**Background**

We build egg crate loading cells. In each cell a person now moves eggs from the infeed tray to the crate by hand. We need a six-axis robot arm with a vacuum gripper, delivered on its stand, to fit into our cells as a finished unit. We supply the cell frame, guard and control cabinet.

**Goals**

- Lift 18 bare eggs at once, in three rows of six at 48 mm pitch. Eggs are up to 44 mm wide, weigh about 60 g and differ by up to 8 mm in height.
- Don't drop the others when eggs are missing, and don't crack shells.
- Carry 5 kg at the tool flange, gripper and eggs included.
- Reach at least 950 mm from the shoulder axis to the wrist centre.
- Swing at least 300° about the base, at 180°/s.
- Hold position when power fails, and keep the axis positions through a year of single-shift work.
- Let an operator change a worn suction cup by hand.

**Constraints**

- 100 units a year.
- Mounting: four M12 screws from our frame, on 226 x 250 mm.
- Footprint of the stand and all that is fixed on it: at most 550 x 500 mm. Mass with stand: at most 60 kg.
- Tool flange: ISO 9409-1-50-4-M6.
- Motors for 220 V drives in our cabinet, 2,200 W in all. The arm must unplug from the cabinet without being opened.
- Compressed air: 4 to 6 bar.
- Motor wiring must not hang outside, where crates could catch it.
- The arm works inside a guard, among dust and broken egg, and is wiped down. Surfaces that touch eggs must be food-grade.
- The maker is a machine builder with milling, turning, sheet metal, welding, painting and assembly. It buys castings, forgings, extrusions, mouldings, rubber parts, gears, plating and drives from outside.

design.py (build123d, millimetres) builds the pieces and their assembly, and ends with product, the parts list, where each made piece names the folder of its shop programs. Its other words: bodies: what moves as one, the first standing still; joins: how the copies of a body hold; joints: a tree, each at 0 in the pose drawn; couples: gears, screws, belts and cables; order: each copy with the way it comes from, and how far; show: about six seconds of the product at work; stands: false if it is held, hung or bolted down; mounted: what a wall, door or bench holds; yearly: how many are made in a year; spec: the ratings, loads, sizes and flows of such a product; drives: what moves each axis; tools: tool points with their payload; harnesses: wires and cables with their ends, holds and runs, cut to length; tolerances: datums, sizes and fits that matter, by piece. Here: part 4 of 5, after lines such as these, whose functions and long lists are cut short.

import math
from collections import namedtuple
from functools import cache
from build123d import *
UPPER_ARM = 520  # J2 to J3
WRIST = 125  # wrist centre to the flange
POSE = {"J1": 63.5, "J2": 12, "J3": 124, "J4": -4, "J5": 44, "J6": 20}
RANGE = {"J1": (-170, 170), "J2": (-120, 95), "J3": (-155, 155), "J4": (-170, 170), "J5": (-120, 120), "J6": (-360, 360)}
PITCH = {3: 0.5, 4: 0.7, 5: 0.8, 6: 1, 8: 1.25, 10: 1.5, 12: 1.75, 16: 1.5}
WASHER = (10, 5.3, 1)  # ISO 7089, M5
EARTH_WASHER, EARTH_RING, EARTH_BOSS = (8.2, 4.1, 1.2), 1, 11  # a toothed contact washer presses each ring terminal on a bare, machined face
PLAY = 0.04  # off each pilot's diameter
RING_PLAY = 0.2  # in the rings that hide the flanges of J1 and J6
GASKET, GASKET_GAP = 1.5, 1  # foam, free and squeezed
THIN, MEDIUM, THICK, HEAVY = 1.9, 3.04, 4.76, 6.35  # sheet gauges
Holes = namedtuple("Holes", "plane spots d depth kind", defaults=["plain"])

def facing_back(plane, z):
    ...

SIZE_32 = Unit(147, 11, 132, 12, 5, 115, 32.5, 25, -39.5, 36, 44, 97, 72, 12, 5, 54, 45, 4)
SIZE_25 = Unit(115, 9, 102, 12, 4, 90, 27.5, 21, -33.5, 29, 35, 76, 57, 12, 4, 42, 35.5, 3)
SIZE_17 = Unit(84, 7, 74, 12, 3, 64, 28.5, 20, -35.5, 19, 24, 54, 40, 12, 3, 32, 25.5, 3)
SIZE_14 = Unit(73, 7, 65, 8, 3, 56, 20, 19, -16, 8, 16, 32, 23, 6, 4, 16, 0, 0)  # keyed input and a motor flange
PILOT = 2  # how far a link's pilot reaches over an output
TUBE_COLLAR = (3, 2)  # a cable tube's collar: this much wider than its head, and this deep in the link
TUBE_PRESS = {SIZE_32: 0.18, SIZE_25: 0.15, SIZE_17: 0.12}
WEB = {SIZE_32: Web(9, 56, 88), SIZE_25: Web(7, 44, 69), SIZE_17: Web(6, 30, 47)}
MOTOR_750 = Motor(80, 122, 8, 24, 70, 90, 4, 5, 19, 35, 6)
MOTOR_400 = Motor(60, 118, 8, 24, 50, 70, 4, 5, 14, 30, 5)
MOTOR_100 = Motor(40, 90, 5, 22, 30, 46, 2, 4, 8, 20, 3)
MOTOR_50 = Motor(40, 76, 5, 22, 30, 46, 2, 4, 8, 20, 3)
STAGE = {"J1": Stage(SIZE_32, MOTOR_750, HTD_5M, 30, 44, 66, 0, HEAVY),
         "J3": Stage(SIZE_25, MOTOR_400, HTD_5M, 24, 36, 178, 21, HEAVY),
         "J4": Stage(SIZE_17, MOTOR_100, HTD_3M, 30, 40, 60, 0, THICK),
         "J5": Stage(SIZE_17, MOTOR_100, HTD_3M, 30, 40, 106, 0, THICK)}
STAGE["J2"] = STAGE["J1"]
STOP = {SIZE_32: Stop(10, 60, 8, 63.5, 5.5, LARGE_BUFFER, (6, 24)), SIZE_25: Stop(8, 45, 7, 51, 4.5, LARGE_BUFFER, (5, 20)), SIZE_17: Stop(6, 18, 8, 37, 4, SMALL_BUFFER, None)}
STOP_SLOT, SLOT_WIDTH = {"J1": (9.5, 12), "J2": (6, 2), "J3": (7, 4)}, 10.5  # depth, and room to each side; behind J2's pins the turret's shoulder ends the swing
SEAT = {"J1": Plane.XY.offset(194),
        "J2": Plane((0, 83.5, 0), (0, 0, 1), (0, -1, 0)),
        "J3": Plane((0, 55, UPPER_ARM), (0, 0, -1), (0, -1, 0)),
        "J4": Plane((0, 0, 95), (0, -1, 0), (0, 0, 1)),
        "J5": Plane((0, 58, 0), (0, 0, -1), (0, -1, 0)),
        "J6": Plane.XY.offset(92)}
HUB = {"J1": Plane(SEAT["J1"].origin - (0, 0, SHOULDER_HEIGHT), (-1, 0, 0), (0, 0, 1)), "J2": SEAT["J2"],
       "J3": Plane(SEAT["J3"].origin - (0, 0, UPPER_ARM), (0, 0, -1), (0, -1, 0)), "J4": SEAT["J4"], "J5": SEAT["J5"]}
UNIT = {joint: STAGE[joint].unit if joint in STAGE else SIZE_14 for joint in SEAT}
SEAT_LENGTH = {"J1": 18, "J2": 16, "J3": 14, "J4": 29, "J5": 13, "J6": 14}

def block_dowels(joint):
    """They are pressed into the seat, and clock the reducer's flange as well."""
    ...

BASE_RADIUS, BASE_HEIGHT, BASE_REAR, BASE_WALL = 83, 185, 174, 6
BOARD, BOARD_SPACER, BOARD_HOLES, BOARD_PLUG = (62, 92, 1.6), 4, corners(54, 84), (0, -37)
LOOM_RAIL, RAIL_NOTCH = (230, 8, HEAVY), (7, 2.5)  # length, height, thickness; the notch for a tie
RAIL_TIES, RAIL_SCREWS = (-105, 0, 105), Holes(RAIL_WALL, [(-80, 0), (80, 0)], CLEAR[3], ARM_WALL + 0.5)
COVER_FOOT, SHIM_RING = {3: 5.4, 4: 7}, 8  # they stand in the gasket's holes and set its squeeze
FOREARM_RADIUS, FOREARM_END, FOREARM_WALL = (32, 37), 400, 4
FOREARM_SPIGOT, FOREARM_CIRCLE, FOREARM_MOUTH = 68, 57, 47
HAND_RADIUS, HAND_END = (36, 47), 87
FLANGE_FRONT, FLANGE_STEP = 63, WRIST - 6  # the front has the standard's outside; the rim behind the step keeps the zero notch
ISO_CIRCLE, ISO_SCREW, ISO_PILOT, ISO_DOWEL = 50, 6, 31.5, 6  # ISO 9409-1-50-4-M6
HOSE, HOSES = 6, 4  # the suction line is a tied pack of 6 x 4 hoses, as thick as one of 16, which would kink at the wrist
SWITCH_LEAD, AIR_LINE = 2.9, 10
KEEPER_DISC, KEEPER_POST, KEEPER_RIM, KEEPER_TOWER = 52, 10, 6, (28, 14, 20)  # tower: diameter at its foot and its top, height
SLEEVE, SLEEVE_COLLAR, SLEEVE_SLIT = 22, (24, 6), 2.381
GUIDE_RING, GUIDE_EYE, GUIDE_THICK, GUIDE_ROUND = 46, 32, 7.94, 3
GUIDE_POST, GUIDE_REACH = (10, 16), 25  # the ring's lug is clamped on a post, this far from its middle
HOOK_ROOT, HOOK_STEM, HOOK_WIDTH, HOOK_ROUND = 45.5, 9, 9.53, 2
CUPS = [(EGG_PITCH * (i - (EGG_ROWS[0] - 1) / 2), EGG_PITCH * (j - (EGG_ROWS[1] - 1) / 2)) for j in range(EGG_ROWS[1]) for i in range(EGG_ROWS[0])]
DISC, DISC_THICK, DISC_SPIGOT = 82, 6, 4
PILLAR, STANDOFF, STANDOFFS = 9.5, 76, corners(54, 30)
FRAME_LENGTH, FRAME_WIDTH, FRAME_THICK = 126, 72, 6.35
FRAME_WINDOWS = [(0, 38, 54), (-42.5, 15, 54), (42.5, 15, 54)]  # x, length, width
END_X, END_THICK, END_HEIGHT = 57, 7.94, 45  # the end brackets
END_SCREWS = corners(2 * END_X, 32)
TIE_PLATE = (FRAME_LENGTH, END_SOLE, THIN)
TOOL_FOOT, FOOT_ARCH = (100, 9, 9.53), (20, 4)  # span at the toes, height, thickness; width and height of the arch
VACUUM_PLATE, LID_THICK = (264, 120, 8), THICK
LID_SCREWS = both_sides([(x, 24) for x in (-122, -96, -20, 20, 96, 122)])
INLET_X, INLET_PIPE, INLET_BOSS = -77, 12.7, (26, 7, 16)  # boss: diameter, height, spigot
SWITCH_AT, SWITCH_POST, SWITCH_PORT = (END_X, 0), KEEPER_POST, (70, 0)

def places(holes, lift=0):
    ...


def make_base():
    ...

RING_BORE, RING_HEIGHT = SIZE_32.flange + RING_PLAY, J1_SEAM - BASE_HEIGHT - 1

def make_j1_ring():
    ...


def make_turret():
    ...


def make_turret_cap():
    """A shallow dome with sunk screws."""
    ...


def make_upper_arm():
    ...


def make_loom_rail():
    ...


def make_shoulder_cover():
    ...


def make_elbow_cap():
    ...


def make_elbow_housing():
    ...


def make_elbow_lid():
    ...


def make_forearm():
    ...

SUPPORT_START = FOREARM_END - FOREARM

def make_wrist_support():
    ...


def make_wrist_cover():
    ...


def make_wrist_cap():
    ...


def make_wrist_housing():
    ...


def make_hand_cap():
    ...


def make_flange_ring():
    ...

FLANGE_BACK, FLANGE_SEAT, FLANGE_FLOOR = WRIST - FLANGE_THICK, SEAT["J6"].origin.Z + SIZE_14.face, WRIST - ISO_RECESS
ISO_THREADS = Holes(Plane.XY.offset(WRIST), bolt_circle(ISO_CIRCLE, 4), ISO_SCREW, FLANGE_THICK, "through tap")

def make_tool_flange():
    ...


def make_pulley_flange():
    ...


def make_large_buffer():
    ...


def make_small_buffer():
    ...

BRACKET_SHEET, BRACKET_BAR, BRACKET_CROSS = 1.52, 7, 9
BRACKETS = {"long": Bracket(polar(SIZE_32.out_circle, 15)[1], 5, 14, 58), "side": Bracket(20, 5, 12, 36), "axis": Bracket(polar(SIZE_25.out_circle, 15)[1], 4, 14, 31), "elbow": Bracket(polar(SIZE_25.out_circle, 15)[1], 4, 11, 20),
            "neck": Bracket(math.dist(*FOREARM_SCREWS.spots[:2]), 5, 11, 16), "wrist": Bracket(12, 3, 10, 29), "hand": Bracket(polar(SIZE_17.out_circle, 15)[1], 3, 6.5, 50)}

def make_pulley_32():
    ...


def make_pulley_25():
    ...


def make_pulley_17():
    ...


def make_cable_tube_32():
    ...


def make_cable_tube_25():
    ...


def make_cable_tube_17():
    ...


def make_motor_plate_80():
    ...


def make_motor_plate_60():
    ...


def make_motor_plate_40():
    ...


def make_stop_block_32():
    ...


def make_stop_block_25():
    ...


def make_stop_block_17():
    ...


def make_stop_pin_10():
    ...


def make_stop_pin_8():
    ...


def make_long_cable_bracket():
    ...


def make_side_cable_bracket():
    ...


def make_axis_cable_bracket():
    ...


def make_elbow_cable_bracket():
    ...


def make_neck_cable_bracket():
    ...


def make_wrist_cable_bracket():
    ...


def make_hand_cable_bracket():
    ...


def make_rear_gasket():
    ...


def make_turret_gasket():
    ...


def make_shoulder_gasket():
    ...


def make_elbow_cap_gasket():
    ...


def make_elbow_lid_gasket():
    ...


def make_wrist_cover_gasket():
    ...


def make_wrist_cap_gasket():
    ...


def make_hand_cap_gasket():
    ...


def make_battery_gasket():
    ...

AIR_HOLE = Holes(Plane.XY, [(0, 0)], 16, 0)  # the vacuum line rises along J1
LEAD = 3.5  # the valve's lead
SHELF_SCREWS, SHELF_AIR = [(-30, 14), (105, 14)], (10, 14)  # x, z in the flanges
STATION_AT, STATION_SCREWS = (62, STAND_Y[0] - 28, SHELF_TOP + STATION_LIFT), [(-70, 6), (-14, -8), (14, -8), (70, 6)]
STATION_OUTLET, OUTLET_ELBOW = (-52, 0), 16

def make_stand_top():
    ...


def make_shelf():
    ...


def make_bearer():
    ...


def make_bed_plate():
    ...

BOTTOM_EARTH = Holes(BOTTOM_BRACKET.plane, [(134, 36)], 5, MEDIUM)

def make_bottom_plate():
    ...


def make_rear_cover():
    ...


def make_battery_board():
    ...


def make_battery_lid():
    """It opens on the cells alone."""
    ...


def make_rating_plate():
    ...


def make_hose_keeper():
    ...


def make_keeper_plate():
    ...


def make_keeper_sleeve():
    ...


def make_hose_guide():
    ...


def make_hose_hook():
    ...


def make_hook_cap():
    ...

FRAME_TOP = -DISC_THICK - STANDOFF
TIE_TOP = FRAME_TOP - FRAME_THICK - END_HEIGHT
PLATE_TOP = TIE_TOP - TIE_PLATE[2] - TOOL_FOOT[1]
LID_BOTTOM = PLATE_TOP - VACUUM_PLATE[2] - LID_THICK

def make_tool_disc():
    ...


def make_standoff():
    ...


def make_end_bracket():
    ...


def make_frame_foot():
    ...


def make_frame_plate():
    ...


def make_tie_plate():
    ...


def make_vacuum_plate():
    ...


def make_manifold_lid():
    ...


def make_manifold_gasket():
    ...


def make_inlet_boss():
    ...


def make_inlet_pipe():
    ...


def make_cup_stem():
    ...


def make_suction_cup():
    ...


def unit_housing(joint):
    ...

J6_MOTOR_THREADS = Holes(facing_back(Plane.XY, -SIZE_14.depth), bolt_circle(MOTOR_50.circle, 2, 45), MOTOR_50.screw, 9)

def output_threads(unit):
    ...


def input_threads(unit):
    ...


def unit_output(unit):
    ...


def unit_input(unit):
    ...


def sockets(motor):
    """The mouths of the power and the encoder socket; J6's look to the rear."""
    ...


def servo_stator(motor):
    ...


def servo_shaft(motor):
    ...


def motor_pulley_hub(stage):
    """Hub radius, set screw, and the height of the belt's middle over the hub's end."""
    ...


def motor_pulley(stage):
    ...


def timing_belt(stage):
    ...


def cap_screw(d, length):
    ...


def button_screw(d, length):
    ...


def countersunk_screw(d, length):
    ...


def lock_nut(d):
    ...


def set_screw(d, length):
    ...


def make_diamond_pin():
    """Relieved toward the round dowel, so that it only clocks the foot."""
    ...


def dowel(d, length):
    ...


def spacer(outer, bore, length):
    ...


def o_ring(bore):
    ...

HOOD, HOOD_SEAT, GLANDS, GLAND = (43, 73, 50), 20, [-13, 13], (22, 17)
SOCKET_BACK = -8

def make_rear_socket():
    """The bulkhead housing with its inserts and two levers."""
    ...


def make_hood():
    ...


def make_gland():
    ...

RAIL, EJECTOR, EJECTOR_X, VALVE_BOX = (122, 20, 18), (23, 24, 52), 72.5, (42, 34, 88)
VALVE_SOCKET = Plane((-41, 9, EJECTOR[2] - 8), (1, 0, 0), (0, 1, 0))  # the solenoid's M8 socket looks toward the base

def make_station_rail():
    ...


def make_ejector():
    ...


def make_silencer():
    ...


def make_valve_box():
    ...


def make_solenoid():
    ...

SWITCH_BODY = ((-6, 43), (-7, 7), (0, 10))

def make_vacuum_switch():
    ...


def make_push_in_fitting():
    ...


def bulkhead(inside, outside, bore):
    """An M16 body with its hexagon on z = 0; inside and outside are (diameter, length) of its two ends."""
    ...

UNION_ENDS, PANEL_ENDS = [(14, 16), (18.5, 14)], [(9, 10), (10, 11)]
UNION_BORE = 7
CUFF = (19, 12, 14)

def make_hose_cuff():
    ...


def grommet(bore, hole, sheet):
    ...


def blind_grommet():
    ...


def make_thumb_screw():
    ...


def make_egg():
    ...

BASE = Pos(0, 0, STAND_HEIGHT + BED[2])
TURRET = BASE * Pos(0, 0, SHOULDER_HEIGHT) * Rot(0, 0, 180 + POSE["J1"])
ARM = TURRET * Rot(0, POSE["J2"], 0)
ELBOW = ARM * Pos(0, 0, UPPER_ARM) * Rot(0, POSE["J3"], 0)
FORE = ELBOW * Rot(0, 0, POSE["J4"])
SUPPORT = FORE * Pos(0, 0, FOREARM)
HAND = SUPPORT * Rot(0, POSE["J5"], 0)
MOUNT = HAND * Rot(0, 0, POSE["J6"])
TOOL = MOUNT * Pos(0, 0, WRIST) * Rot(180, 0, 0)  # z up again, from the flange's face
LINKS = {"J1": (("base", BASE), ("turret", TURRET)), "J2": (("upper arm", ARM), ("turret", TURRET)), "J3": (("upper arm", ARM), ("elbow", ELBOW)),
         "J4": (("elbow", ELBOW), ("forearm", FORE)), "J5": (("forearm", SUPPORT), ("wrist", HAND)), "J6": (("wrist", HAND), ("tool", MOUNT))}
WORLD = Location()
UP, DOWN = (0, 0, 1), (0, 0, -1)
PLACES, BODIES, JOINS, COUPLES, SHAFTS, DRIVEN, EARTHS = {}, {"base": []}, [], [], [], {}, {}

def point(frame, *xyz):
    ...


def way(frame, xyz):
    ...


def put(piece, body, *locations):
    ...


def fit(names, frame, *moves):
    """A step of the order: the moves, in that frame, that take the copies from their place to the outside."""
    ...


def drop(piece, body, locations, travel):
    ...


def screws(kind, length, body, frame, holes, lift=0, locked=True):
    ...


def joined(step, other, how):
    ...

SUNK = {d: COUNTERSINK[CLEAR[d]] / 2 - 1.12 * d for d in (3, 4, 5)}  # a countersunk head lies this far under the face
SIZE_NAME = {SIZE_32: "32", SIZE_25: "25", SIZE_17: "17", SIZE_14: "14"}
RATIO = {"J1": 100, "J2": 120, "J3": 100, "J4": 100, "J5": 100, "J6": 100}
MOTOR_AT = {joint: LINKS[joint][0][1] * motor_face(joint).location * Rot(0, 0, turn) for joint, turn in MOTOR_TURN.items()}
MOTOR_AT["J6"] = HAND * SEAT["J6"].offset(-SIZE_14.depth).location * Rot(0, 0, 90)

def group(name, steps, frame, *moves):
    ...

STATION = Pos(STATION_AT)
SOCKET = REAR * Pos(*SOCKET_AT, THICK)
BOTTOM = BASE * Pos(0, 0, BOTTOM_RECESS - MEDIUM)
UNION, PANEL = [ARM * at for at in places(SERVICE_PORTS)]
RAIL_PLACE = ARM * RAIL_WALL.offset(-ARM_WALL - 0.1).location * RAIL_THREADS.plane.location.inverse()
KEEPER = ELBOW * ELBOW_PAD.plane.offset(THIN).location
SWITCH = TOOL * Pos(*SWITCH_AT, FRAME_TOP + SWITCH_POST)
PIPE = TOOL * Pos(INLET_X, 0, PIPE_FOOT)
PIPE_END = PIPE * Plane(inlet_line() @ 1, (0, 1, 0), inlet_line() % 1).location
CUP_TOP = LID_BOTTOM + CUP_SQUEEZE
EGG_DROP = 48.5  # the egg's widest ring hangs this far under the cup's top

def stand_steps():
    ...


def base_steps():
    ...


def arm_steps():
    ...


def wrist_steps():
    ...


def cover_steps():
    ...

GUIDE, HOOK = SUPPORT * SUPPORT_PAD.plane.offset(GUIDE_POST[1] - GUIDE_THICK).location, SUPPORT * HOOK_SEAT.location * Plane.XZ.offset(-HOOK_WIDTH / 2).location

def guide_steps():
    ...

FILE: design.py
def tool_steps():
    def at(spots, z):
        return [TOOL * Pos(x, y, z) for x, y in spots]

    def across(piece, z, thickness, travel):
        return fit(put(piece, "tool", *[TOOL * Pos(x - thickness / 2, 0, z) * Plane.YZ.location for x in (-END_X, END_X)]), TOOL, (0, 0, travel))

    under, centre = PLATE_TOP - VACUUM_PLATE[2], [(0, 0)]
    stalk = [{"put": put("Tool disc", "tool", TOOL)}, drop("Standoff", "tool", at(STANDOFFS, FRAME_TOP), -10), drop("Countersunk screw M5x16, thread lock", "tool", at(STANDOFFS, -SUNK[5]), 20)]
    frame = [{"put": put("Frame plate", "tool", *at(centre, FRAME_TOP - FRAME_THICK))}, across("End bracket", TIE_TOP, END_THICK, -10), drop("Button screw M5x16, thread lock", "tool", at(END_SCREWS, FRAME_TOP), 20),
             drop("Spacer sleeve", "tool", at([SWITCH_AT], FRAME_TOP), 10), drop("Vacuum switch", "tool", [SWITCH], 10), drop("Cap screw M4x25, thread lock", "tool", [SWITCH * Pos(0, 0, SWITCH_BODY[2][1])], 32)]
    head = [{"put": put("Vacuum plate", "tool", *at(centre, under))}, joined(drop("Inlet boss", "tool", at([(INLET_X, 0)], PLATE_TOP), 10), "Vacuum plate-1", "glue"),
            joined(drop("Inlet pipe", "tool", [PIPE], 15), "Inlet boss-1", "glue"), joined(drop("Hose cuff", "tool", [PIPE_END], 15), "Inlet pipe-1", "crimp"), drop("Push-in fitting", "tool", at([SWITCH_PORT], PLATE_TOP), 10),
            drop("Manifold gasket", "tool", at(centre, under + (GASKET_GAP - GASKET) / 2), -10), drop("Manifold lid", "tool", at(centre, LID_BOTTOM), -10),
            screws("Button", 10, "tool", TOOL, Holes(facing_back(Plane.XY, LID_BOTTOM), LID_SCREWS, 3, 0)),
            drop("Cup stem", "tool", at(CUPS, LID_BOTTOM), -10), drop("Suction cup", "tool", at(CUPS, CUP_TOP), -12),
            across("Frame foot", PLATE_TOP, TOOL_FOOT[2], 10), drop("Tie plate", "tool", at(centre, TIE_TOP - TIE_PLATE[2]), 10)]
    JOINS.extend([f"Suction cup-{k + 1}", f"Cup stem-{k + 1}", "snap"] for k in range(len(CUPS)))  # the neck is stretched over the barb
    return [*group("stalk", stalk, TOOL, (0, 0, -20)), screws("Cap", 16, "tool", TOOL, Holes(facing_back(Plane.XY, -DISC_THICK), ISO_THREADS.spots, ISO_SCREW, 0)),
            *group("tool frame", frame, TOOL, (0, 0, -20)), screws("Cap", 16, "tool", TOOL, Holes(facing_back(Plane.XY, FRAME_TOP - FRAME_THICK), STANDOFFS, 5, 0)),
            *group("vacuum head", head, TOOL, (0, 0, -100)), screws("Button", 35, "tool", TOOL, Holes(facing_back(Plane.XY, LID_BOTTOM), END_SCREWS, 5, 0)),
            drop("Egg", "tool", at(CUPS, CUP_TOP - EGG_DROP), -30)]


ORDER = [*stand_steps(), *base_steps(), *arm_steps(), *wrist_steps(), *cover_steps(), *guide_steps(), *tool_steps()]

AXES = {"J1": ("base", "turret", TURRET, UP), "J2": ("turret", "upper arm", ARM, (0, 1, 0)), "J3": ("upper arm", "elbow", ELBOW, (0, 1, 0)),
        "J4": ("elbow", "forearm", FORE, UP), "J5": ("forearm", "wrist", HAND, (0, 1, 0)), "J6": ("wrist", "tool", MOUNT, UP)}
# Rated and peak N m and degrees a second. J2 and J3 take the high-torque series of their size; their drives keep the peak under its 459 and 204 N m.
RATINGS = {"J1": (137, 333, 180), "J2": (178, 353, 150), "J3": (87, 157, 180), "J4": (24, 54, 250), "J5": (24, 54, 250), "J6": (7.8, 28, 360)}
HIGH_TORQUE = ("J2", "J3")


# ================================================================ wiring and air lines
# The arm works inside the cell's guard. The cabinet holds the fuses, the six servo drives, the 24 V supply and the two-channel safety relay that cuts the drives and lets the brakes close.
#   220 V three-phase from each drive, 4.2 A (J1, J2), 2.8 A (J3), 1.1 A (J4 to J6): power cable, rear socket, "Base loom", then "Upper loom" to J4 and "Wrist loom" to J5 and J6
#   24 V from each drive's brake output, 0.4 A: the same cable and looms
#   earth: a core to each motor, and a trunk from the socket's frame to a screw in each link, 0.06 ohm to the wrist
#   5 V from each drive's encoder port, 0.1 A, and its serial data on a pair whose screen has a pin in every plug: signal cable, rear socket, the looms
#   3.6 V from the battery board, 0.1 mA, keeps each encoder's turn count: the looms
#   24 V from the I/O, 0.05 A, to the vacuum switch and back to an input: "Base loom", "Panel leads", panel socket, "Hose pack"
#   24 V from two I/O outputs, 0.1 A, sets and resets the latching valve, which keeps its state at a stop: "Valve lead"
PHASES = {"J1": ("AWG20", 4.2), "J2": ("AWG20", 4.2), "J3": ("AWG22", 2.8), "J4": ("AWG22", 1.1), "J5": ("AWG22", 1.1), "J6": ("AWG22", 1.1)}


def led(frame, *points):
    return [point(frame, *p) for p in points]


def end_on(copy, by, frame, at, out, **more):
    return {"on": copy, "by": by, "at": point(frame, *at), "out": way(frame, Vector(out).normalized()), **more}


def open_end(frame, at, out):
    return {"by": "open", "at": point(frame, *at), "out": way(frame, Vector(out).normalized())}


def motor_plugs(joint):
    mouths = [MOTOR_AT[joint] * mouth.location for mouth in sockets(STAGE[joint].motor if joint in STAGE else MOTOR_50)]
    later = {"J5": {"after": "@J5 motor"}, "J6": {"after": "@J6 drive"}}.get(joint, {})
    return {f"{joint} {name}": end_on(DRIVEN[joint][0], by, at, (0, 0, 0), UP, row=way(at, (1, 0, 0)), **later) for name, by, at in zip(("power", "encoder"), ("Micro-Fit 2x3", "DF11 8"), mouths)}


def insert(y, count):
    pins = {str(k + 1): point(SOCKET, 4 * (k % 7 - 3), y + 4 * (k // 7 - count // 14), SOCKET_BACK) for k in range(count)}
    return end_on("Rear socket-1", "solder", SOCKET, (0, y, SOCKET_BACK), DOWN, pins=pins)


def tie(name, number, beside, along):
    """A tie on a bracket's cross; beside is the loom's middle, from the middle of the cross."""
    bracket, piece = BRACKETS[name], f"{name.capitalize()} cable bracket"
    cross = PLACES[piece][number - 1] * Pos(bracket.offset + BRACKET_SHEET / 2, 0, bracket.height)
    return {"tie": f"{piece}-{number}", "at": point(cross, *beside), "along": way(cross, Vector(along).normalized())}


def lug(name, out):
    at = EARTHS[name]
    return end_on(f"Earth screw-{list(EARTHS).index(name) + 1}", "ring M4", at, (0, 0, 0), out, row=way(at, UP), mm2=2.5)  # its barrel takes the trunk in and out


# The looms part behind the shoulder cover and the elbow lid, so that a link or a belt comes off without cutting a wire.
# J4 has plugs of its own at the shoulder, so that every plug passes the 24 mm tubes, one behind the other, and the base loom goes in finished and tested, with its socket insert.
PLUG_PAIRS = {"shoulder power": ("Micro-Fit 2x6", "upper arm", ARM, (-55, 185, 111), UP, (0, 1, 0)), "shoulder signal": ("DF11 14", "upper arm", ARM, (-46, 185, 111), UP, (0, 1, 0)),
              "shoulder J4 power": ("Micro-Fit 2x4", "upper arm", ARM, (-55, 167, 111), UP, (0, 1, 0)), "shoulder J4 signal": ("DF11 8", "upper arm", ARM, (-46, 167, 111), UP, (0, 1, 0)),
              "switch": ("JST SM 3", "upper arm", ARM, (-60, 140, 100), (0, -1, 0), UP),
              "elbow power": ("Micro-Fit 2x7", "elbow", ELBOW, (-39, -22, -8), (0, 1, 0), UP), "elbow signal": ("DF11 14", "elbow", ELBOW, (-27, -22, -8), (0, 1, 0), UP)}
SHOULDER_PLUGS = [name for name in PLUG_PAIRS if "shoulder" in name]


def plug_halves(other, side, *names):
    """Side is -1 for the half that comes from the base, 1 for the one that leads on."""
    ends = {}
    for name in names:
        by, body, frame, at, onward, row = PLUG_PAIRS[name]
        ends[name] = {"by": by, "mates": f"{other}.{name}", "body": body, "at": point(frame, *at), "out": way(frame, Vector(onward) * side), "row": way(frame, row)}
    return ends


def contacts(joint, place):
    """A motor's thirteen contacts, at the motor, the rear socket or a plug pair."""
    k = list(PHASES).index(joint)
    fields = {"motor": [(f"{joint} power", 6, 0), (f"{joint} encoder", 7, 0)], "socket": [("power", 6, k), ("signal", 5, k), ("battery", 2, k)]}
    plug, field = (f"{place} J4", 0) if joint == "J4" else (place, 5 - k)
    return [(end, str(count * n + pin + 1)) for end, count, n in fields.get(place, [(f"{plug} power", 6, field), (f"{plug} signal", 7, field)]) for pin in range(count)]


def loom(name, after, start, stops, trunk, ends, holds, runs, more=()):
    """Stops says where each motor's cores end. Each core has a marker sleeve at both ends. Through the joints and under their ties the cores
    lie greased in a loose braid. The stretch on the axis twists by 1,050 degrees a metre at most."""
    wires, pairs = [*more, *(["PE", a, b, "AWG18 PTFE flex green-yellow"] for a, b in zip(trunk, trunk[1:]))], []
    for joint, stop in stops.items():
        size, amps = PHASES[joint]
        power, brake, fine = f"{size} PTFE flex 600 V", "AWG26 PTFE flex 600 V", "AWG28 PTFE flex"
        cores = {0: (f"{joint} U", f"{power} red", amps), 1: (f"{joint} V", f"{power} white", amps), 2: (f"{joint} W", f"{power} black", amps), 3: ("PE", f"{power} green-yellow", 0),
                 4: (f"{joint} brake +24V", f"{brake} brown", 0.4), 5: (f"{joint} brake 0V", f"{brake} blue", 0.4), 6: (f"{joint} +5V", f"{fine} red", 0.1), 7: (f"{joint} 0V", f"{fine} black", 0.1),
                 11: (f"VB{joint[1]}", f"{fine} orange", 0.1), 12: ("GND", f"{fine} grey", 0.1)}
        data = {8: ("SD+", "blue", 0.02), 9: ("SD-", "white", 0.02), 10: ("screen", "bare", 0)}
        near, far = contacts(joint, start), contacts(joint, stop)
        wires += [[net, ".".join(near[k]), ".".join(far[k]), kind, load] for k, (net, kind, load) in cores.items()]
        pairs.append({"kind": "3x0.05 screened twisted pair and drain wire, PTFE robot cable", "d": 1.5, "from": near[8][0], "to": far[8][0],
                      "cores": [[f"{joint} {net}", near[k][1], far[k][1], colour, load] for k, (net, colour, load) in data.items()]})
        if stop == "motor":
            ends = {**ends, **motor_plugs(joint)}
    return {"name": name, "after": after, "ends": ends, "holds": holds, "runs": runs, "wires": wires, "cables": pairs}


def braided(*ways):
    return [{"via": via, "cover": "grey braid" if "encoder" in via[-1] else "braid"} for via in ways]


SWITCH_CORES, M8_PINS = [("+24V", "brown"), ("0V", "blue"), ("vacuum reached", "black")], (1, 3, 4)  # IEC 61076-2-104


def switch_wires(start, first, stop, pins=(1, 2, 3)):
    return [[net, f"{start}.{first + k}", f"{stop}.{pins[k]}", f"AWG26 PTFE flex {colour}", 0.05] for k, (net, colour) in enumerate(SWITCH_CORES)]


def base_loom():
    """From the rear socket through J1 and J2."""
    ends = {"power": insert(15, 38), "signal": insert(-15, 33), "battery": {"board": "Battery board-1", "ref": "J1"},
            "cover earth": lug("cover", (0, 1, 0)), "base earth": lug("base", (-2, 1, 0)), "turret earth": lug("turret", (1, 0, 0)), "arm earth": lug("arm", (1, 0, 0)),
            **plug_halves("Upper loom", -1, *SHOULDER_PLUGS), **plug_halves("Panel leads", -1, "switch")}
    holds = {"fork": {"at": point(BASE, 134, 2, 68), "along": way(BASE, Vector(-1, -1, 0).normalized())},
             "base": tie("side", 1, (-6.4, 0, 0), (0, -1, -0.3)), "turret": tie("long", 1, (6.4, 0, 0), UP),
             "root": tie("side", 3, (-6.4, -6.3, 0), (0, 1, 0)), "J3": tie("side", 2, (-4, 0, 7), (0, 1, 0.5))}
    runs = [["fork", 78, "cover earth"], ["fork", 65, point(BASE, 152, -24, 50), "base earth"], ["fork", 110, *led(BASE, (140, 30, 66), (118, 52, 74)), "battery"], ["turret", 105, point(TURRET, 6, -50, -26), "turret earth"],
            ["root", 100, *led(ARM, (-53, 174, 82), (-51, 150, 92), (-54, 130, 110)), "arm earth"], ["root", 55, "switch"],
            *[["root", length, plug] for length, plug in zip((39, 45, 43, 50), SHOULDER_PLUGS)],
            *braided(["base", 400, *led(BASE, (100, -56, 32), (50, -56, 30), (14, -40, 44), (2, -12, 85), (4, -7, 140), (6, -7, 225)), "turret"],
                     ["turret", 305, *led(TURRET, (8, 16, -8), (-5, 50, 2)), *led(ARM, (-6, 137, 2), (-22, 176, 4), (-48, 186, 32)), "root"],
                     ["power", 47, "fork"], ["signal", 40, "fork"], ["fork", 72, "J1 power"], ["fork", 72, "J1 encoder"],
                     ["fork", 115, *led(BASE, (130, -24, 76), (152, -42, 66)), "base"],
                     ["root", 178, *led(ARM, (-54, 205, 88), (-52, 236, 66), (-46, 252, 22), (-14, 257, 6)), "J2 power"],
                     ["root", 172, *led(ARM, (-50, 201, 88), (-50, 228, 68), (-45, 244, 26), (-22, 254, 12)), "J2 encoder"],
                     ["root", 106, point(ARM, -50, 203, 112), "J3"],
                     ["J3", 104, *led(ARM, (-38, 200, 186), (-18, 228, 202)), "J3 power"], ["J3", 112, *led(ARM, (-32, 196, 188), (-6, 222, 200)), "J3 encoder"])]
    stops = {"J1": "motor", "J2": "motor", "J3": "motor", "J4": "shoulder", "J5": "shoulder", "J6": "shoulder"}
    return loom("Base loom", "@forearm", "socket", stops, ["power.38", "base earth.1", "turret earth.1", "arm earth.1", "shoulder J4 power.7"], ends, holds, runs,
                [["PE", "power.37", "cover earth.1", "AWG18 PTFE green-yellow"], *switch_wires("signal", 31, "switch")])


def plate_earth():
    ends = {"plate": end_on("Earth stud-1", "ring M5", BOTTOM * places(BOTTOM_EARTH)[0], (0, 0, 0), (0, 1, 0), row=UP), "base": lug("plate", (2, 1, 0))}
    return {"name": "Plate earth", "after": "@base", "ends": ends, "runs": [["plate", 90, point(BASE, 140, 56, 30), "base"]], "wires": [["PE", "plate.1", "base.1", "AWG18 PTFE green-yellow"]]}


def upper_loom():
    """From the shoulder up the tube, on the rail that keeps it off the belt, and through J3."""
    ends = {"earth": lug("elbow", (1, 0, 0)), **plug_halves("Base loom", 1, *SHOULDER_PLUGS), **plug_halves("Wrist loom", -1, "elbow power", "elbow signal")}
    holds = {"shoulder": tie("side", 2, (-5, 6.3, 0), (0, 1, 0)), "elbow": tie("axis", 1, (5, 0, 0), (0, 1, 2)),
             **{f"rail {k}": {"tie": "Loom rail-1", "at": point(RAIL_PLACE, x, LOOM_RAIL[1] + 4.3, HEAVY / 2), "along": way(ARM, UP)} for k, x in enumerate(RAIL_TIES, 1)}}
    runs = [*[[plug, length, "shoulder"] for length, plug in zip((45, 47, 40, 43), SHOULDER_PLUGS)], ["elbow", 85, *led(ELBOW, (16, -10, -20), (40, 10, -22)), "earth"],
            ["elbow", 135, *led(ELBOW, (0, -11, -24), (-26, -12, -40), (-34, -42, -28)), "elbow power"], ["elbow", 115, *led(ELBOW, (-2, -11, -20), (-22, -13, -34), (-26, -40, -26)), "elbow signal"],
            *braided(["shoulder", 90, point(ARM, -34, 158, 190), "rail 1", 105, "rail 2", 105, "rail 3", 250, *led(ARM, (-14, 160, 490), (-3, 150, 517), (0, 124, UPPER_ARM), (0, 40, UPPER_ARM)), "elbow"],
                     ["elbow", 85, *led(ELBOW, (12, -11, -20), (32, -11, -26), (44, -22, -34)), "J4 power"], ["elbow", 100, *led(ELBOW, (12, -12, -16), (32, -14, -16), (44, -34, -26)), "J4 encoder"])]
    return loom("Upper loom", "@forearm", "shoulder", {"J4": "motor", "J5": "elbow", "J6": "elbow"}, ["shoulder J4 power.7", "earth.1", "elbow power.13"], ends, holds, runs)


def wrist_loom():
    """From the elbow through J4 and J5; its motor plugs pass the tubes one behind the other. It is tied as the wrist grows."""
    later = {"after": "Hand cable bracket-1"}
    ends = {"support earth": {**lug("support", (-1, -1.2, 0)), **later}, "wrist earth": {**lug("wrist", (-1, 0.6, 0)), **later}, **plug_halves("Upper loom", 1, "elbow power", "elbow signal")}
    holds = {"elbow": tie("elbow", 1, (4.4, -6.3, 0), (0, 1, 0.2)), "neck": tie("neck", 1, (4.4, 0, 0), UP),
             "cheek": {**tie("wrist", 1, (-3.4, 0, 0), (0, -2, 1)), **later}, "hand": {**tie("hand", 1, (3.5, 0, 0), UP), **later}}
    runs = [["elbow power", 68, *led(ELBOW, (-36, -2, -18), (-21, 9, -20)), "elbow"], ["elbow signal", 60, *led(ELBOW, (-28, -8, -17), (-18, 6, -18)), "elbow"],
            ["neck", 85, *led(SUPPORT, (26, -6, -122), (25, 2, -92)), "support earth"], ["hand", 50, *led(HAND, (-4, -31, -4), (-16, -24, 3)), "wrist earth"],
            *braided(["elbow", 430, *led(ELBOW, (-3, 1, 28), (0, 0, 50), (0, 0, 120)), "neck"],
                     ["cheek", 184, *led(SUPPORT, (0, 116, -26), (0, 112, -7), (0, 100, 1)), *led(HAND, (0, 45, 0), (1, 30, -3), (2, 16, -8)), "hand"],
                     ["neck", 108, *led(SUPPORT, (6, -20, -122), (7, -22, -94), (7, -12, -73)), "J5 power"], ["neck", 118, *led(SUPPORT, (-2, -22, -122), (-6, -24, -94), (-6, -12, -73)), "J5 encoder"],
                     ["neck", 190, *led(SUPPORT, (26, 4, -124), (27, 16, -96), (10, 40, -76), (2, 85, -78)), "cheek"],
                     ["hand", 75, *led(HAND, (-5, -31, -11), (-11, -22, -24), (-11, -5, -27)), "J6 power"], ["hand", 82, *led(HAND, (9, -31, -11), (13, -20, -22), (11, -4, -22)), "J6 encoder"])]
    return loom("Wrist loom", "Neck cable bracket-1", "elbow", {"J5": "motor", "J6": "motor"}, ["elbow power.13", "support earth.1", "wrist earth.1"], ends, holds, runs)


def panel_leads():
    """The panel socket comes with its leads."""
    ends = {"panel": end_on("Panel socket-1", "lead", PANEL, (0, 0, -PANEL_ENDS[0][1]), DOWN, row=way(PANEL, (1, 0, 0)), pitch=2), **plug_halves("Base loom", 1, "switch")}
    return {"name": "Panel leads", "after": "@forearm", "ends": ends, "runs": [["panel", 110, "switch"]], "wires": switch_wires("switch", 1, "panel", M8_PINS)}


def hose_pack():
    """The pack is clamped in the keeper, and slides in the ring and the hook. The loop behind the upper arm takes up J3; the sweep along the forearm and the bow under the hook take up J4 to J6."""
    loop = led(ARM, (47, -60, 170), (57, -100, 227), (95, -100, 313), (103, -100, 421), (85, -105, 473), (40, -105, 552), (-7, -85, 595))
    sweep_across = led(ELBOW, (-70, 77, 10), (-78, 127, 107), (-81, 149, 188), (-76, 146, 255), (-72, 113, 305), (-68, 58, 356))
    wrist = [point(GUIDE, GUIDE_REACH, 0, GUIDE_THICK / 2), *led(HAND, (-13, 12, -107), (-56, 36, -75), (-95, 58, -37)), point(HOOK, 107, -6, HOOK_WIDTH / 2)]
    bow = led(TOOL, (-99, -157, 87), (-131, -221, 48), (-139, -173, 4), (-115, -45, -36))  # how far it stands forward is set by the wrist's travel
    return {"name": "Hose pack",
            "ends": {"union": end_on("Hose union-1", "fitting", UNION, (0, 0, UNION_ENDS[1][1]), UP), "pipe": end_on("Hose cuff-1", "fitting", PIPE_END, (0, 0, CUFF[2]), UP),
                     "panel": end_on("Panel socket-1", "M8 3", PANEL, (0, 0, PANEL_ENDS[1][1]), UP), "switch": end_on("Vacuum switch-1", "lead", SWITCH, (SWITCH_BODY[0][1], 0, 5), (1, 0, 0))},
            "holds": {"join": {"at": point(ARM, 34, -25, 134), "along": way(ARM, Vector(0.1, -1, 0.7).normalized())},
                      "keeper": {"by": "Keeper sleeve-1", "at": point(KEEPER, 0, 0, SLEEVE / 2), "along": way(KEEPER, (0, 1, 0))},
                      "cuff": {"at": point(PIPE_END, 0, 0, CUFF[2] + 10), "along": way(PIPE_END, DOWN)},
                      "frame": {"tie": "Frame plate-1", "at": point(TOOL, FRAME_WINDOWS[1][0], FRAME_WIDTH / 2 - 4.5, FRAME_TOP + 2), "along": way(TOOL, (1, 0, 0))},
                      "beside": {"tie": "Vacuum switch-1", "at": point(SWITCH, 30, 9, 4), "along": way(SWITCH, (1, 0, 0))}},
            "runs": [["union", 78, "join"], ["panel", 55, "join"],
                     {"via": ["join", 590, *loop, "keeper", 1270, *sweep_across, *wrist, *bow, "cuff"], "cover": "white ties"}, ["cuff", 10, "pipe"],
                     ["cuff", 75, point(TOOL, -72, 24, -77), "frame", 137, "beside", 135, *led(TOOL, (115, 8, -85), (135, 5, -94), (145, 2, -80), (128, 0, -68)), "switch"]],
            "cables": [*[{"kind": "white PU hose 6x4", "d": HOSE, "from": "union", "to": "pipe"}] * HOSES,
                       {"kind": "3x0.1 black robot cable", "d": SWITCH_LEAD, "from": "panel", "to": "switch", "cores": [[net, str(pin), str(pin), colour, 0.05] for pin, (net, colour) in zip(M8_PINS, SWITCH_CORES)]}]}


def line(name, kind, d, start, way_along, stop, amps=None, **more):
    """One hose or ready-made cable."""
    return {"name": name, "ends": {"a": start, "b": stop}, "runs": [["a", *way_along, "b"]], "cables": [{"kind": kind, "d": d, "from": "a", "to": "b", **({"amps": amps} if amps else {})}], **more}

def hood_cable(name, kind, number, length, stop, amps):
    gland = end_on(f"Hood gland-{number}", "mould", SOCKET, (0, GLANDS[number - 1], HOOD_SEAT + HOOD[2] + GLAND[1]), UP)
    return line(name, kind, 12, gland, [length], open_end(BASE, stop, (-1, 0, 0.4)), amps)


HARNESSES = [
    base_loom(), plate_earth(), upper_loom(), wrist_loom(), panel_leads(), hose_pack(),
    line("Vacuum line", "blue PU hose 10x7.5", AIR_LINE, end_on("Vacuum manifold-1", "fitting", STATION, (STATION_OUTLET[0], OUTLET_ELBOW / 2, SHELF_AIR[1] - STATION_AT[2]), (0, 1, 0)),
         [266, (0, -45, 8), (0, -10, 22), "grommet", 778, point(BASE, -3, 0, 225), point(TURRET, -8, 10, -22), *led(ARM, (4, 55, 0), (5, 140, 0), (16, 195, 3), (46, 220, 28), (54, 212, 78), (52, 160, 114))],
         end_on("Hose union-1", "fitting", UNION, (0, 0, -UNION_ENDS[0][1]), DOWN), holds={"grommet": {"by": "Grommet-2", "at": point(BOTTOM, 0, 0, MEDIUM / 2), "along": UP}}, after="@J6 drive"),
    line("Switch tube", "black PU hose", 4, end_on("Vacuum switch-1", "fitting", SWITCH, (SWITCH_PORT[0] - SWITCH_AT[0], 0, 0), DOWN), [57.3],
         end_on("Push-in fitting-1", "fitting", TOOL, (*SWITCH_PORT, PLATE_TOP + 15), UP)),
    line("Air supply", "blue PU hose", 10, end_on("Ejector-1", "fitting", STATION, (-EJECTOR_X - EJECTOR[0] / 2, 0, 28), (-1, 0, -0.7)), [90], open_end(WORLD, (-81, -244, 8), (1, 0.3, 1.3))),
    {"name": "Valve lead",
     "ends": {"valve": end_on("Solenoid valve-1", "M8 3", STATION * VALVE_SOCKET.location, (0, 0, PANEL_ENDS[1][1]), UP), "cabinet": open_end(WORLD, (100, -148, 58), (-1, 0, 0.5))},
     "runs": [["valve", 105, "cabinet"]],
     "cables": [{"kind": "3x0.14 black cable", "d": LEAD, "from": "valve", "to": "cabinet", "cores": [["grip", "1", "1", "brown", 0.1], ["0V", "3", "2", "blue", 0.1], ["release", "4", "3", "black", 0.1]]}]},
    hood_cable("Power cable", "black screened motor cable", 2, 94, (356, 0, 61), 4.2), hood_cable("Signal cable", "black screened encoder cable", 1, 91, (355, 0, 42), 0.6),
]


# ================================================================ the parts list
RED, GREY, BLACK, BLACK_ANODISED, DARK_ANODISED = "#e31b3d paint", "#2c3338 paint", "#1d2123 paint", "#1b1e21 anodised", "#4a4e50 anodised"
CAST, ALUMINIUM, SHEET_ALUMINIUM, STEEL, STAINLESS = "aluminium A356", "aluminium 6061-T6", "aluminium 5052-H32", "mild steel S235", "stainless steel 304"
ACETAL, TOUGH_STEEL = "acetal (POM)", "alloy steel 42CrMo4"
# The foundry heat-treats the castings to T6 before they are machined, and "foam" is closed-cell EPDM or, in the tool, silicone
VACUUM_STATION = "vacuum generator station: two ejectors with 2.0 mm nozzles, 85 l/min each, silencers, latching solenoid valve 24 V with 3-pole M8 socket, filter and -30 kPa limiter on a manifold"
HOOD_NAME = "heavy-duty connector set 10B: bulkhead housing with two levers, frame with two earth terminals, 36-way double module 400 V 10 A, 36-way module 32 V 4 A, hood with two M20 glands"
UNIT_GRAMS = {SIZE_32: 3700, SIZE_25: 1900, SIZE_17: 1000, SIZE_14: 520}
SERVO_DATA = {750: (2.39, 7.16, 3.2, 2680, 120), 400: (1.27, 3.82, 1.5, 1540, 60), 100: (0.32, 0.95, 0.35, 585, 15), 50: (0.16, 0.48, 0.32, 465, 15)}  # rated, peak, brake in N m; grams of case and shaft


def made(folder, material, finish, **more):
    return {"folder": folder, "material": material, "finish": finish, **more}


def bought(name, finish, grams, **more):
    return {"bought": name, "finish": finish, "grams": grams, **more}


def threads(holes, pitch=None):
    return [{"male": False, "d": holes.d, "pitch": pitch or PITCH[holes.d], "from": point(at, 0, 0, 0), "to": point(at, 0, 0, -holes.depth)} for at in places(holes)]


def male_thread(d, pitch, start, end):
    return {"male": True, "d": d, "pitch": pitch, "from": [0, 0, start], "to": [0, 0, end]}


def reducer_part(joint, part):
    unit = UNIT[joint]
    name = f"strain wave reducer, {'high-torque ' * (joint in HIGH_TORQUE)}{'keyed' if unit == SIZE_14 else 'hollow'} unit {SIZE_NAME[unit]}, {RATIO[joint]} to 1, {RATINGS[joint][0]} N m, bore {unit.bore}, with crossed roller bearing, pin holes and shaft seals"
    tapped = {"output": output_threads(unit), **({"housing": J6_MOTOR_THREADS} if unit == SIZE_14 else {"input": input_threads(unit)})}
    share = {"housing": 0.8, "output": 0.13, "input": 0.07}[part] if unit == SIZE_14 else {"housing": 0.7, "output": 0.2, "input": 0.1}[part]
    return bought(name, "grey steel" if part == "housing" else "bright steel", round(share * UNIT_GRAMS[unit]), material="alloy steel", threads=threads(tapped[part]) if part in tapped else [])


def servo_part(watts, part):
    rated, peak, brake, case, shaft = SERVO_DATA[watts]
    name = f"AC servo motor {watts} W 220 V, {rated} N m, peak {peak} N m, 6000 rpm, with 24 V spring brake {brake} N m and 17-bit absolute encoder"
    return bought(name, "black paint" if part == "stator" else "bright steel", case if part == "stator" else shaft, material="steel")


def pulley_part(stage, grams):
    hub, screw, _ = motor_pulley_hub(stage)
    thread = Holes(Plane.YZ.offset(hub), [(0, stage.belt.hub / 2)], screw, hub - stage.motor.shaft / 2 - 0.4 * stage.motor.key)
    return bought(f"timing pulley HTD {stage.belt.pitch}M, {stage.small} teeth, {stage.belt.width} mm belt, bore {stage.motor.shaft}, keyway", "aluminium", grams, material="aluminium 6061", threads=threads(thread))


def belt_part(stage, grams):
    belt = stage.belt
    return bought(f"timing belt HTD {belt.pitch}M, {belt.width} wide, endless, {stage.teeth * belt.pitch} long, {stage.teeth} teeth", "black rubber", grams, material="rubber", flexible=True)


def fits(*faces):
    """The round faces of a piece that fit, about its z: diameter, height and ISO band."""
    return {"general": "ISO 2768-mK", "features": [{"at": [d / 2, 0, z], "size": band} for d, z, band in faces]}


def seat_tolerances(seats=(), hubs=(), more=()):
    """A link is measured from the face and the pilot of its first reducer. Seats too large for the boring head are milled to H8."""
    faces = [(SEAT[joint], UNIT[joint].body, -SEAT_LENGTH[joint] / 2, 3) for joint in seats] + [(HUB[joint].offset(UNIT[joint].face), UNIT[joint].output, -PILOT / 2, -2) for joint in hubs]
    tubes = [{"at": point(HUB[joint].location, WEB[UNIT[joint]].hole / 2, 0, UNIT[joint].face + TUBE_COLLAR[1] + 1), "size": "H8"} for joint in hubs]
    dowels = [{"at": point(at, block_dowels(joint).d / 2, 0, -3), "position": 0.06} for joint in seats if joint in STOP_SLOT for at in places(block_dowels(joint))]
    plane, d, z, beside = faces[0]
    return {"general": "ISO 2768-mK", "datums": [point(plane.location, d / 2 + beside, 0, 0), point(plane.location, d / 2, 0, z)],
            "features": [*({"at": point(plane.location, d / 2, 0, z), "size": "H7" if d <= 100 else "H8", "position": 0.08, "ra": 1.6} for plane, d, z, _ in faces), *tubes, *dowels, *fits(*more)["features"]]}


# The forearm's spigot has 0.04 to 0.12 of play and the rings 0.2 to 0.4; the cable tubes keep a press of 0.05 at least.
TOLERANCES = {"Base": seat_tolerances(["J1"], more=[(SIZE_32.flange, BASE_HEIGHT + 4, "h9")]), "J1 ring": fits((RING_BORE, 4, "H9")),
              "Turret": seat_tolerances(hubs=["J1", "J2"]), "Upper arm": seat_tolerances(["J2", "J3"]), "Elbow housing": seat_tolerances(["J4"], ["J3"]),
              "Forearm": seat_tolerances(hubs=["J4"], more=[(FOREARM_SPIGOT - PLAY, FOREARM_END - PILOT / 2, "h8")]),
              "Wrist support": seat_tolerances(["J5"], more=[(FOREARM_SPIGOT, SUPPORT_START - PILOT / 2, "H7")]),
              "Wrist housing": seat_tolerances(["J6"], ["J5"], [(SIZE_14.flange, HAND_END + 3, "h9")]), "Flange ring": fits((SIZE_14.flange + RING_PLAY, HAND_END + 3, "H9")),
              "Tool flange": fits((SIZE_14.output, FLANGE_SEAT - PILOT / 2, "H7"), (ISO_PILOT, WRIST - 2, "H7"), (FLANGE_FRONT, WRIST - 3, "h8")), "Tool disc": fits((ISO_PILOT - PLAY, 2, "h8")),
              **{f"Cable tube {SIZE_NAME[unit]}": fits((WEB[unit].hole + press, TUBE_COLLAR[1] + 1, "js9")) for unit, press in TUBE_PRESS.items()}}


def copies(name, piece):
    return [at * piece for at in PLACES[name]]


def main_joint(name):
    on, moves, frame, axis = AXES[name]
    output = LINKS[name][0][1] * SEAT[name].location
    return {"name": name, "type": "hinge", "on": on, "moves": moves, "at": point(output, 0, 0, UNIT[name].face), "axis": way(frame, axis), "range": [end - POSE[name] for end in RANGE[name]]}


if __name__ == "__main__":
    assembly = Compound(children=[
        *copies("Shelf", make_shelf()),  # Shelf
        *copies("Stand top", make_stand_top()),  # Stand top
        *copies("Bearer", make_bearer()),  # Bearer
        *copies("Bed plate", make_bed_plate()),  # Bed plate
        *copies("Base", make_base()),  # Base
        *copies("Pulley 32", make_pulley_32()),  # Pulley 32
        *copies("Stop block 32", make_stop_block_32()),  # Stop block 32
        *copies("Stop pin 10", make_stop_pin_10()),  # Stop pin 10
        *copies("Large buffer", make_large_buffer()),  # Large buffer
        *copies("Small buffer", make_small_buffer()),  # Small buffer
        *copies("Motor plate 80", make_motor_plate_80()),  # Motor plate 80
        *copies("Bottom plate", make_bottom_plate()),  # Bottom plate
        *copies("Long cable bracket", make_long_cable_bracket()),  # Long cable bracket
        *copies("J1 ring", make_j1_ring()),  # J1 ring
        *copies("Rating plate", make_rating_plate()),  # Rating plate
        *copies("Turret", make_turret()),  # Turret
        *copies("Cable tube 32", make_cable_tube_32()),  # Cable tube 32
        *copies("Upper arm", make_upper_arm()),  # Upper arm
        *copies("Pulley 25", make_pulley_25()),  # Pulley 25
        *copies("Pulley flange", make_pulley_flange()),  # Pulley flange
        *copies("Stop block 25", make_stop_block_25()),  # Stop block 25
        *copies("Stop pin 8", make_stop_pin_8()),  # Stop pin 8
        *copies("Motor plate 60", make_motor_plate_60()),  # Motor plate 60
        *copies("Side cable bracket", make_side_cable_bracket()),  # Side cable bracket
        *copies("Loom rail", make_loom_rail()),  # Loom rail
        *copies("Elbow housing", make_elbow_housing()),  # Elbow housing
        *copies("Cable tube 25", make_cable_tube_25()),  # Cable tube 25
        *copies("Axis cable bracket", make_axis_cable_bracket()),  # Axis cable bracket
        *copies("Elbow cable bracket", make_elbow_cable_bracket()),  # Elbow cable bracket
        *copies("Pulley 17", make_pulley_17()),  # Pulley 17
        *copies("Stop block 17", make_stop_block_17()),  # Stop block 17
        *copies("Motor plate 40", make_motor_plate_40()),  # Motor plate 40
        *copies("Forearm", make_forearm()),  # Forearm
        *copies("Cable tube 17", make_cable_tube_17()),  # Cable tube 17
        *copies("Neck cable bracket", make_neck_cable_bracket()),  # Neck cable bracket
        *copies("Wrist support", make_wrist_support()),  # Wrist support
        *copies("Wrist cable bracket", make_wrist_cable_bracket()),  # Wrist cable bracket
        *copies("Wrist housing", make_wrist_housing()),  # Wrist housing
        *copies("Hand cable bracket", make_hand_cable_bracket()),  # Hand cable bracket
        *copies("Flange ring", make_flange_ring()),  # Flange ring
        *copies("Tool flange", make_tool_flange()),  # Tool flange
        *copies("Rear cover", make_rear_cover()),  # Rear cover
        *copies("Battery board", make_battery_board()),  # Battery board
        *copies("Rear gasket", make_rear_gasket()),  # Rear gasket
        *copies("Turret gasket", make_turret_gasket()),  # Turret gasket
        *copies("Turret cap", make_turret_cap()),  # Turret cap
        *copies("Shoulder gasket", make_shoulder_gasket()),  # Shoulder gasket
        *copies("Shoulder cover", make_shoulder_cover()),  # Shoulder cover
        *copies("Elbow cap gasket", make_elbow_cap_gasket()),  # Elbow cap gasket
        *copies("Elbow cap", make_elbow_cap()),  # Elbow cap
        *copies("Elbow lid gasket", make_elbow_lid_gasket()),  # Elbow lid gasket
        *copies("Elbow lid", make_elbow_lid()),  # Elbow lid
        *copies("Wrist cover gasket", make_wrist_cover_gasket()),  # Wrist cover gasket
        *copies("Wrist cover", make_wrist_cover()),  # Wrist cover
        *copies("Wrist cap gasket", make_wrist_cap_gasket()),  # Wrist cap gasket
        *copies("Wrist cap", make_wrist_cap()),  # Wrist cap
        *copies("Hand cap gasket", make_hand_cap_gasket()),  # Hand cap gasket
        *copies("Hand cap", make_hand_cap()),  # Hand cap
        *copies("Battery gasket", make_battery_gasket()),  # Battery gasket
        *copies("Battery lid", make_battery_lid()),  # Battery lid
        *copies("Hose keeper", make_hose_keeper()),  # Hose keeper
        *copies("Keeper sleeve", make_keeper_sleeve()),  # Keeper sleeve
        *copies("Keeper plate", make_keeper_plate()),  # Keeper plate
        *copies("Hose guide", make_hose_guide()),  # Hose guide
        *copies("Hose hook", make_hose_hook()),  # Hose hook
        *copies("Hook cap", make_hook_cap()),  # Hook cap
        *copies("Tool disc", make_tool_disc()),  # Tool disc
        *copies("Standoff", make_standoff()),  # Standoff
        *copies("Frame plate", make_frame_plate()),  # Frame plate
        *copies("End bracket", make_end_bracket()),  # End bracket
        *copies("Vacuum plate", make_vacuum_plate()),  # Vacuum plate
        *copies("Inlet boss", make_inlet_boss()),  # Inlet boss
        *copies("Inlet pipe", make_inlet_pipe()),  # Inlet pipe
        *copies("Manifold gasket", make_manifold_gasket()),  # Manifold gasket
        *copies("Manifold lid", make_manifold_lid()),  # Manifold lid
        *copies("Cup stem", make_cup_stem()),  # Cup stem
        *copies("Suction cup", make_suction_cup()),  # Suction cup
        *copies("Frame foot", make_frame_foot()),  # Frame foot
        *copies("Tie plate", make_tie_plate()),  # Tie plate
        *copies("Vacuum manifold", make_station_rail()),  # Vacuum manifold
        *copies("Ejector", make_ejector()),  # Ejector
        *copies("Silencer", make_silencer()),  # Silencer
        *copies("Filter box", make_valve_box()),  # Filter box
        *copies("Solenoid valve", make_solenoid()),  # Solenoid valve
        *copies("Grommet", grommet(AIR_LINE, AIR_HOLE.d, MEDIUM)),  # Grommet
        *copies("Blind grommet", blind_grommet()),  # Blind grommet
        *copies("Diamond pin", make_diamond_pin()),  # Diamond pin
        *copies("Stop pin 6", dowel(*STOP[SIZE_17][:2])),  # Stop pin 6
        *copies("Lock nut M4", lock_nut(4)),  # Lock nut M4
        *copies("J1 reducer housing", unit_housing("J1")),  # J1 reducer housing
        *copies("J1 reducer output", unit_output(UNIT["J1"])),  # J1 reducer output
        *copies("J1 reducer input", unit_input(UNIT["J1"])),  # J1 reducer input
        *copies("Servo 750 W stator", servo_stator(MOTOR_750)),  # Servo 750 W stator
        *copies("Servo 750 W rotor", servo_shaft(MOTOR_750)),  # Servo 750 W rotor
        *copies("Motor pulley 19", motor_pulley(STAGE["J1"])),  # Motor pulley 19
        *copies("Belt 330", timing_belt(STAGE["J1"])),  # Belt 330
        *copies("Clinch stud", dowel(5, 12)),  # Clinch stud
        *copies("Earth stud", dowel(5, 12)),  # Earth stud
        *copies("Lock nut M5", lock_nut(5)),  # Lock nut M5
        *copies("Washer M5", spacer(*WASHER)),  # Washer M5
        *copies("Earth washer", spacer(*EARTH_WASHER)),  # Earth washer
        *copies("Earth screw", button_screw(4, 10)),  # Earth screw
        *copies("J2 reducer housing", unit_housing("J2")),  # J2 reducer housing
        *copies("J2 reducer output", unit_output(UNIT["J2"])),  # J2 reducer output
        *copies("J2 reducer input", unit_input(UNIT["J2"])),  # J2 reducer input
        *copies("J3 reducer housing", unit_housing("J3")),  # J3 reducer housing
        *copies("J3 reducer output", unit_output(UNIT["J3"])),  # J3 reducer output
        *copies("J3 reducer input", unit_input(UNIT["J3"])),  # J3 reducer input
        *copies("Servo 400 W stator", servo_stator(MOTOR_400)),  # Servo 400 W stator
        *copies("Servo 400 W rotor", servo_shaft(MOTOR_400)),  # Servo 400 W rotor
        *copies("Motor pulley 14", motor_pulley(STAGE["J3"])),  # Motor pulley 14
        *copies("Belt 890", timing_belt(STAGE["J3"])),  # Belt 890
        *copies("Hose union", bulkhead(*UNION_ENDS, (UNION_BORE, -20))),  # Hose union
        *copies("Panel socket", bulkhead(*PANEL_ENDS, (8, 4))),  # Panel socket
        *copies("Wrist reducer housing", unit_housing("J4")),  # Wrist reducer housing
        *copies("Wrist reducer output", unit_output(UNIT["J4"])),  # Wrist reducer output
        *copies("Wrist reducer input", unit_input(UNIT["J4"])),  # Wrist reducer input
        *copies("Servo 100 W stator", servo_stator(MOTOR_100)),  # Servo 100 W stator
        *copies("Servo 100 W rotor", servo_shaft(MOTOR_100)),  # Servo 100 W rotor
        *copies("Motor pulley 8", motor_pulley(STAGE["J4"])),  # Motor pulley 8
        *copies("Belt 180", timing_belt(STAGE["J4"])),  # Belt 180
        *copies("Belt 318", timing_belt(STAGE["J5"])),  # Belt 318
        *copies("Servo 50 W stator", servo_stator(MOTOR_50)),  # Servo 50 W stator
        *copies("Servo 50 W rotor", servo_shaft(MOTOR_50)),  # Servo 50 W rotor
        *copies("J6 reducer housing", unit_housing("J6")),  # J6 reducer housing
        *copies("J6 reducer output", unit_output(UNIT["J6"])),  # J6 reducer output
        *copies("J6 reducer input", unit_input(UNIT["J6"])),  # J6 reducer input
        *copies("Rear socket", make_rear_socket()),  # Rear socket
        *copies("Hood", make_hood()),  # Hood
        *copies("Hood gland", make_gland()),  # Hood gland
        *copies("Board spacer", spacer(6, 3.2, BOARD_SPACER)),  # Board spacer
        *copies("Shim ring", spacer(SHIM_RING, 4.1, GASKET_GAP)),  # Shim ring
        *copies("Guide post", spacer(GUIDE_POST[0], 5.3, GUIDE_POST[1])),  # Guide post
        *copies("Thumb screw", make_thumb_screw()),  # Thumb screw
        *copies("Spacer sleeve", spacer(8, 4.3, KEEPER_POST)),  # Spacer sleeve
        *copies("Vacuum switch", make_vacuum_switch()),  # Vacuum switch
        *copies("Hose cuff", make_hose_cuff()),  # Hose cuff
        *copies("Push-in fitting", make_push_in_fitting()),  # Push-in fitting
        *copies("Egg", make_egg()),  # Egg
        *copies("Button screw M3x6, thread lock", button_screw(3, 6)),  # Button screw M3x6, thread lock
        *copies("Button screw M3x10, thread lock", button_screw(3, 10)),  # Button screw M3x10, thread lock
        *copies("Button screw M4x8, thread lock", button_screw(4, 8)),  # Button screw M4x8, thread lock
        *copies("Button screw M4x12", button_screw(4, 12)),  # Button screw M4x12
        *copies("Button screw M4x12, thread lock", button_screw(4, 12)),  # Button screw M4x12, thread lock
        *copies("Button screw M4x16, thread lock", button_screw(4, 16)),  # Button screw M4x16, thread lock
        *copies("Button screw M4x25, thread lock", button_screw(4, 25)),  # Button screw M4x25, thread lock
        *copies("Button screw M5x25, thread lock", button_screw(5, 25)),  # Button screw M5x25, thread lock
        *copies("Button screw M5x16, thread lock", button_screw(5, 16)),  # Button screw M5x16, thread lock
        *copies("Button screw M5x35, thread lock", button_screw(5, 35)),  # Button screw M5x35, thread lock
        *copies("Cap screw M3x10", cap_screw(3, 10)),  # Cap screw M3x10
        *copies("Cap screw M3x12, thread lock", cap_screw(3, 12)),  # Cap screw M3x12, thread lock
        *copies("Cap screw M3x14, thread lock", cap_screw(3, 14)),  # Cap screw M3x14, thread lock
        *copies("Cap screw M3x20, thread lock", cap_screw(3, 20)),  # Cap screw M3x20, thread lock
        *copies("Cap screw M3x35, thread lock", cap_screw(3, 35)),  # Cap screw M3x35, thread lock
        *copies("Cap screw M4x8, thread lock", cap_screw(4, 8)),  # Cap screw M4x8, thread lock
        *copies("Cap screw M4x10, thread lock", cap_screw(4, 10)),  # Cap screw M4x10, thread lock
        *copies("Cap screw M4x12", cap_screw(4, 12)),  # Cap screw M4x12
        *copies("Cap screw M4x12, thread lock", cap_screw(4, 12)),  # Cap screw M4x12, thread lock
        *copies("Cap screw M4x14, thread lock", cap_screw(4, 14)),  # Cap screw M4x14, thread lock
        *copies("Cap screw M4x16, thread lock", cap_screw(4, 16)),  # Cap screw M4x16, thread lock
        *copies("Cap screw M4x25, thread lock", cap_screw(4, 25)),  # Cap screw M4x25, thread lock
        *copies("Cap screw M5x14, thread lock", cap_screw(5, 14)),  # Cap screw M5x14, thread lock
        *copies("Cap screw M5x16, thread lock", cap_screw(5, 16)),  # Cap screw M5x16, thread lock
        *copies("Cap screw M5x20, thread lock", cap_screw(5, 20)),  # Cap screw M5x20, thread lock
        *copies("Cap screw M6x16, thread lock", cap_screw(6, 16)),  # Cap screw M6x16, thread lock
        *copies("Cap screw M10x40, thread lock", cap_screw(10, 40)),  # Cap screw M10x40, thread lock
        *copies("Cap screw M12x30, thread lock", cap_screw(12, 30)),  # Cap screw M12x30, thread lock
        *copies("Countersunk screw M3x16, thread lock", countersunk_screw(3, 16)),  # Countersunk screw M3x16, thread lock
        *copies("Countersunk screw M4x10, thread lock", countersunk_screw(4, 10)),  # Countersunk screw M4x10, thread lock
        *copies("Countersunk screw M4x20, thread lock", countersunk_screw(4, 20)),  # Countersunk screw M4x20, thread lock
        *copies("Countersunk screw M5x16, thread lock", countersunk_screw(5, 16)),  # Countersunk screw M5x16, thread lock
        *copies("Countersunk screw M5x25, thread lock", countersunk_screw(5, 25)),  # Countersunk screw M5x25, thread lock
        *copies("Dowel 3x8", dowel(3, 8)),  # Dowel 3x8
        *copies("Dowel 4x10", dowel(4, 10)),  # Dowel 4x10
        *copies("Dowel 5x12", dowel(5, 12)),  # Dowel 5x12
        *copies("Dowel 5x20", dowel(5, 20)),  # Dowel 5x20
        *copies("Dowel 6x12", dowel(6, 12)),  # Dowel 6x12
        *copies("Dowel 6x24", dowel(6, 24)),  # Dowel 6x24
        *copies("Dowel 8x20", dowel(8, 20)),  # Dowel 8x20
        *copies("O-ring 64", o_ring(64)),  # O-ring 64
        *copies("O-ring 90", o_ring(90)),  # O-ring 90
        *copies("O-ring 115", o_ring(115)),  # O-ring 115
        *copies("Set screw M3x5, thread lock", set_screw(3, 5)),  # Set screw M3x5, thread lock
        *copies("Set screw M3x6, thread lock", set_screw(3, 6)),  # Set screw M3x6, thread lock
        *copies("Set screw M5x5, thread lock", set_screw(5, 5)),  # Set screw M5x5, thread lock
    ])

product = {
    "name": "Six-axis egg-loading robot arm with vacuum gripper",
    "yearly": 100,
    "pieces": {
        "Shelf": made("shelf", STAINLESS, "stainless steel"),
        "Stand top": made("stand_top", STEEL, "#dcdfd9 paint"),
        "Bearer": made("bearer", ALUMINIUM, "aluminium"),
        "Bed plate": made("bed_plate", ALUMINIUM, "#2a2726 paint"),
        "Base": made("base", CAST, BLACK),
        "Pulley 32": made("pulley_32", ALUMINIUM, "aluminium"),
        "Stop block 32": made("stop_block_32", TOUGH_STEEL, "zinc steel"),
        "Stop pin 10": made("stop_pin_10", TOUGH_STEEL, "blackened steel"),
        "Large buffer": made("large_buffer", "rubber NBR", "black rubber"),
        "Small buffer": made("small_buffer", "rubber NBR", "black rubber"),
        "Motor plate 80": made("motor_plate_80", STEEL, "zinc steel"),
        "Bottom plate": made("bottom_plate", SHEET_ALUMINIUM, "aluminium"),
        "Long cable bracket": made("long_cable_bracket", STEEL, "zinc steel"),
        "J1 ring": made("j1_ring", ALUMINIUM, BLACK_ANODISED),
        "Rating plate": made("rating_plate", SHEET_ALUMINIUM, DARK_ANODISED),
        "Turret": made("turret", CAST, RED),
        "Cable tube 32": made("cable_tube_32", ACETAL, "white plastic"),
        "Upper arm": made("upper_arm", CAST, RED),
        "Pulley 25": made("pulley_25", ALUMINIUM, "aluminium"),
        "Pulley flange": made("pulley_flange", STEEL, "zinc steel"),
        "Stop block 25": made("stop_block_25", TOUGH_STEEL, "zinc steel"),
        "Stop pin 8": made("stop_pin_8", TOUGH_STEEL, "blackened steel"),
        "Motor plate 60": made("motor_plate_60", STEEL, "zinc steel"),
        "Side cable bracket": made("side_cable_bracket", STEEL, "zinc steel"),
        "Loom rail": made("loom_rail", ALUMINIUM, "aluminium"),
        "Elbow housing": made("elbow_housing", CAST, RED),
        "Cable tube 25": made("cable_tube_25", ACETAL, "white plastic"),
        "Axis cable bracket": made("axis_cable_bracket", STEEL, "zinc steel"),
        "Elbow cable bracket": made("elbow_cable_bracket", STEEL, "zinc steel"),
        "Pulley 17": made("pulley_17", ALUMINIUM, "aluminium"),
        "Stop block 17": made("stop_block_17", "steel C45", "zinc steel"),
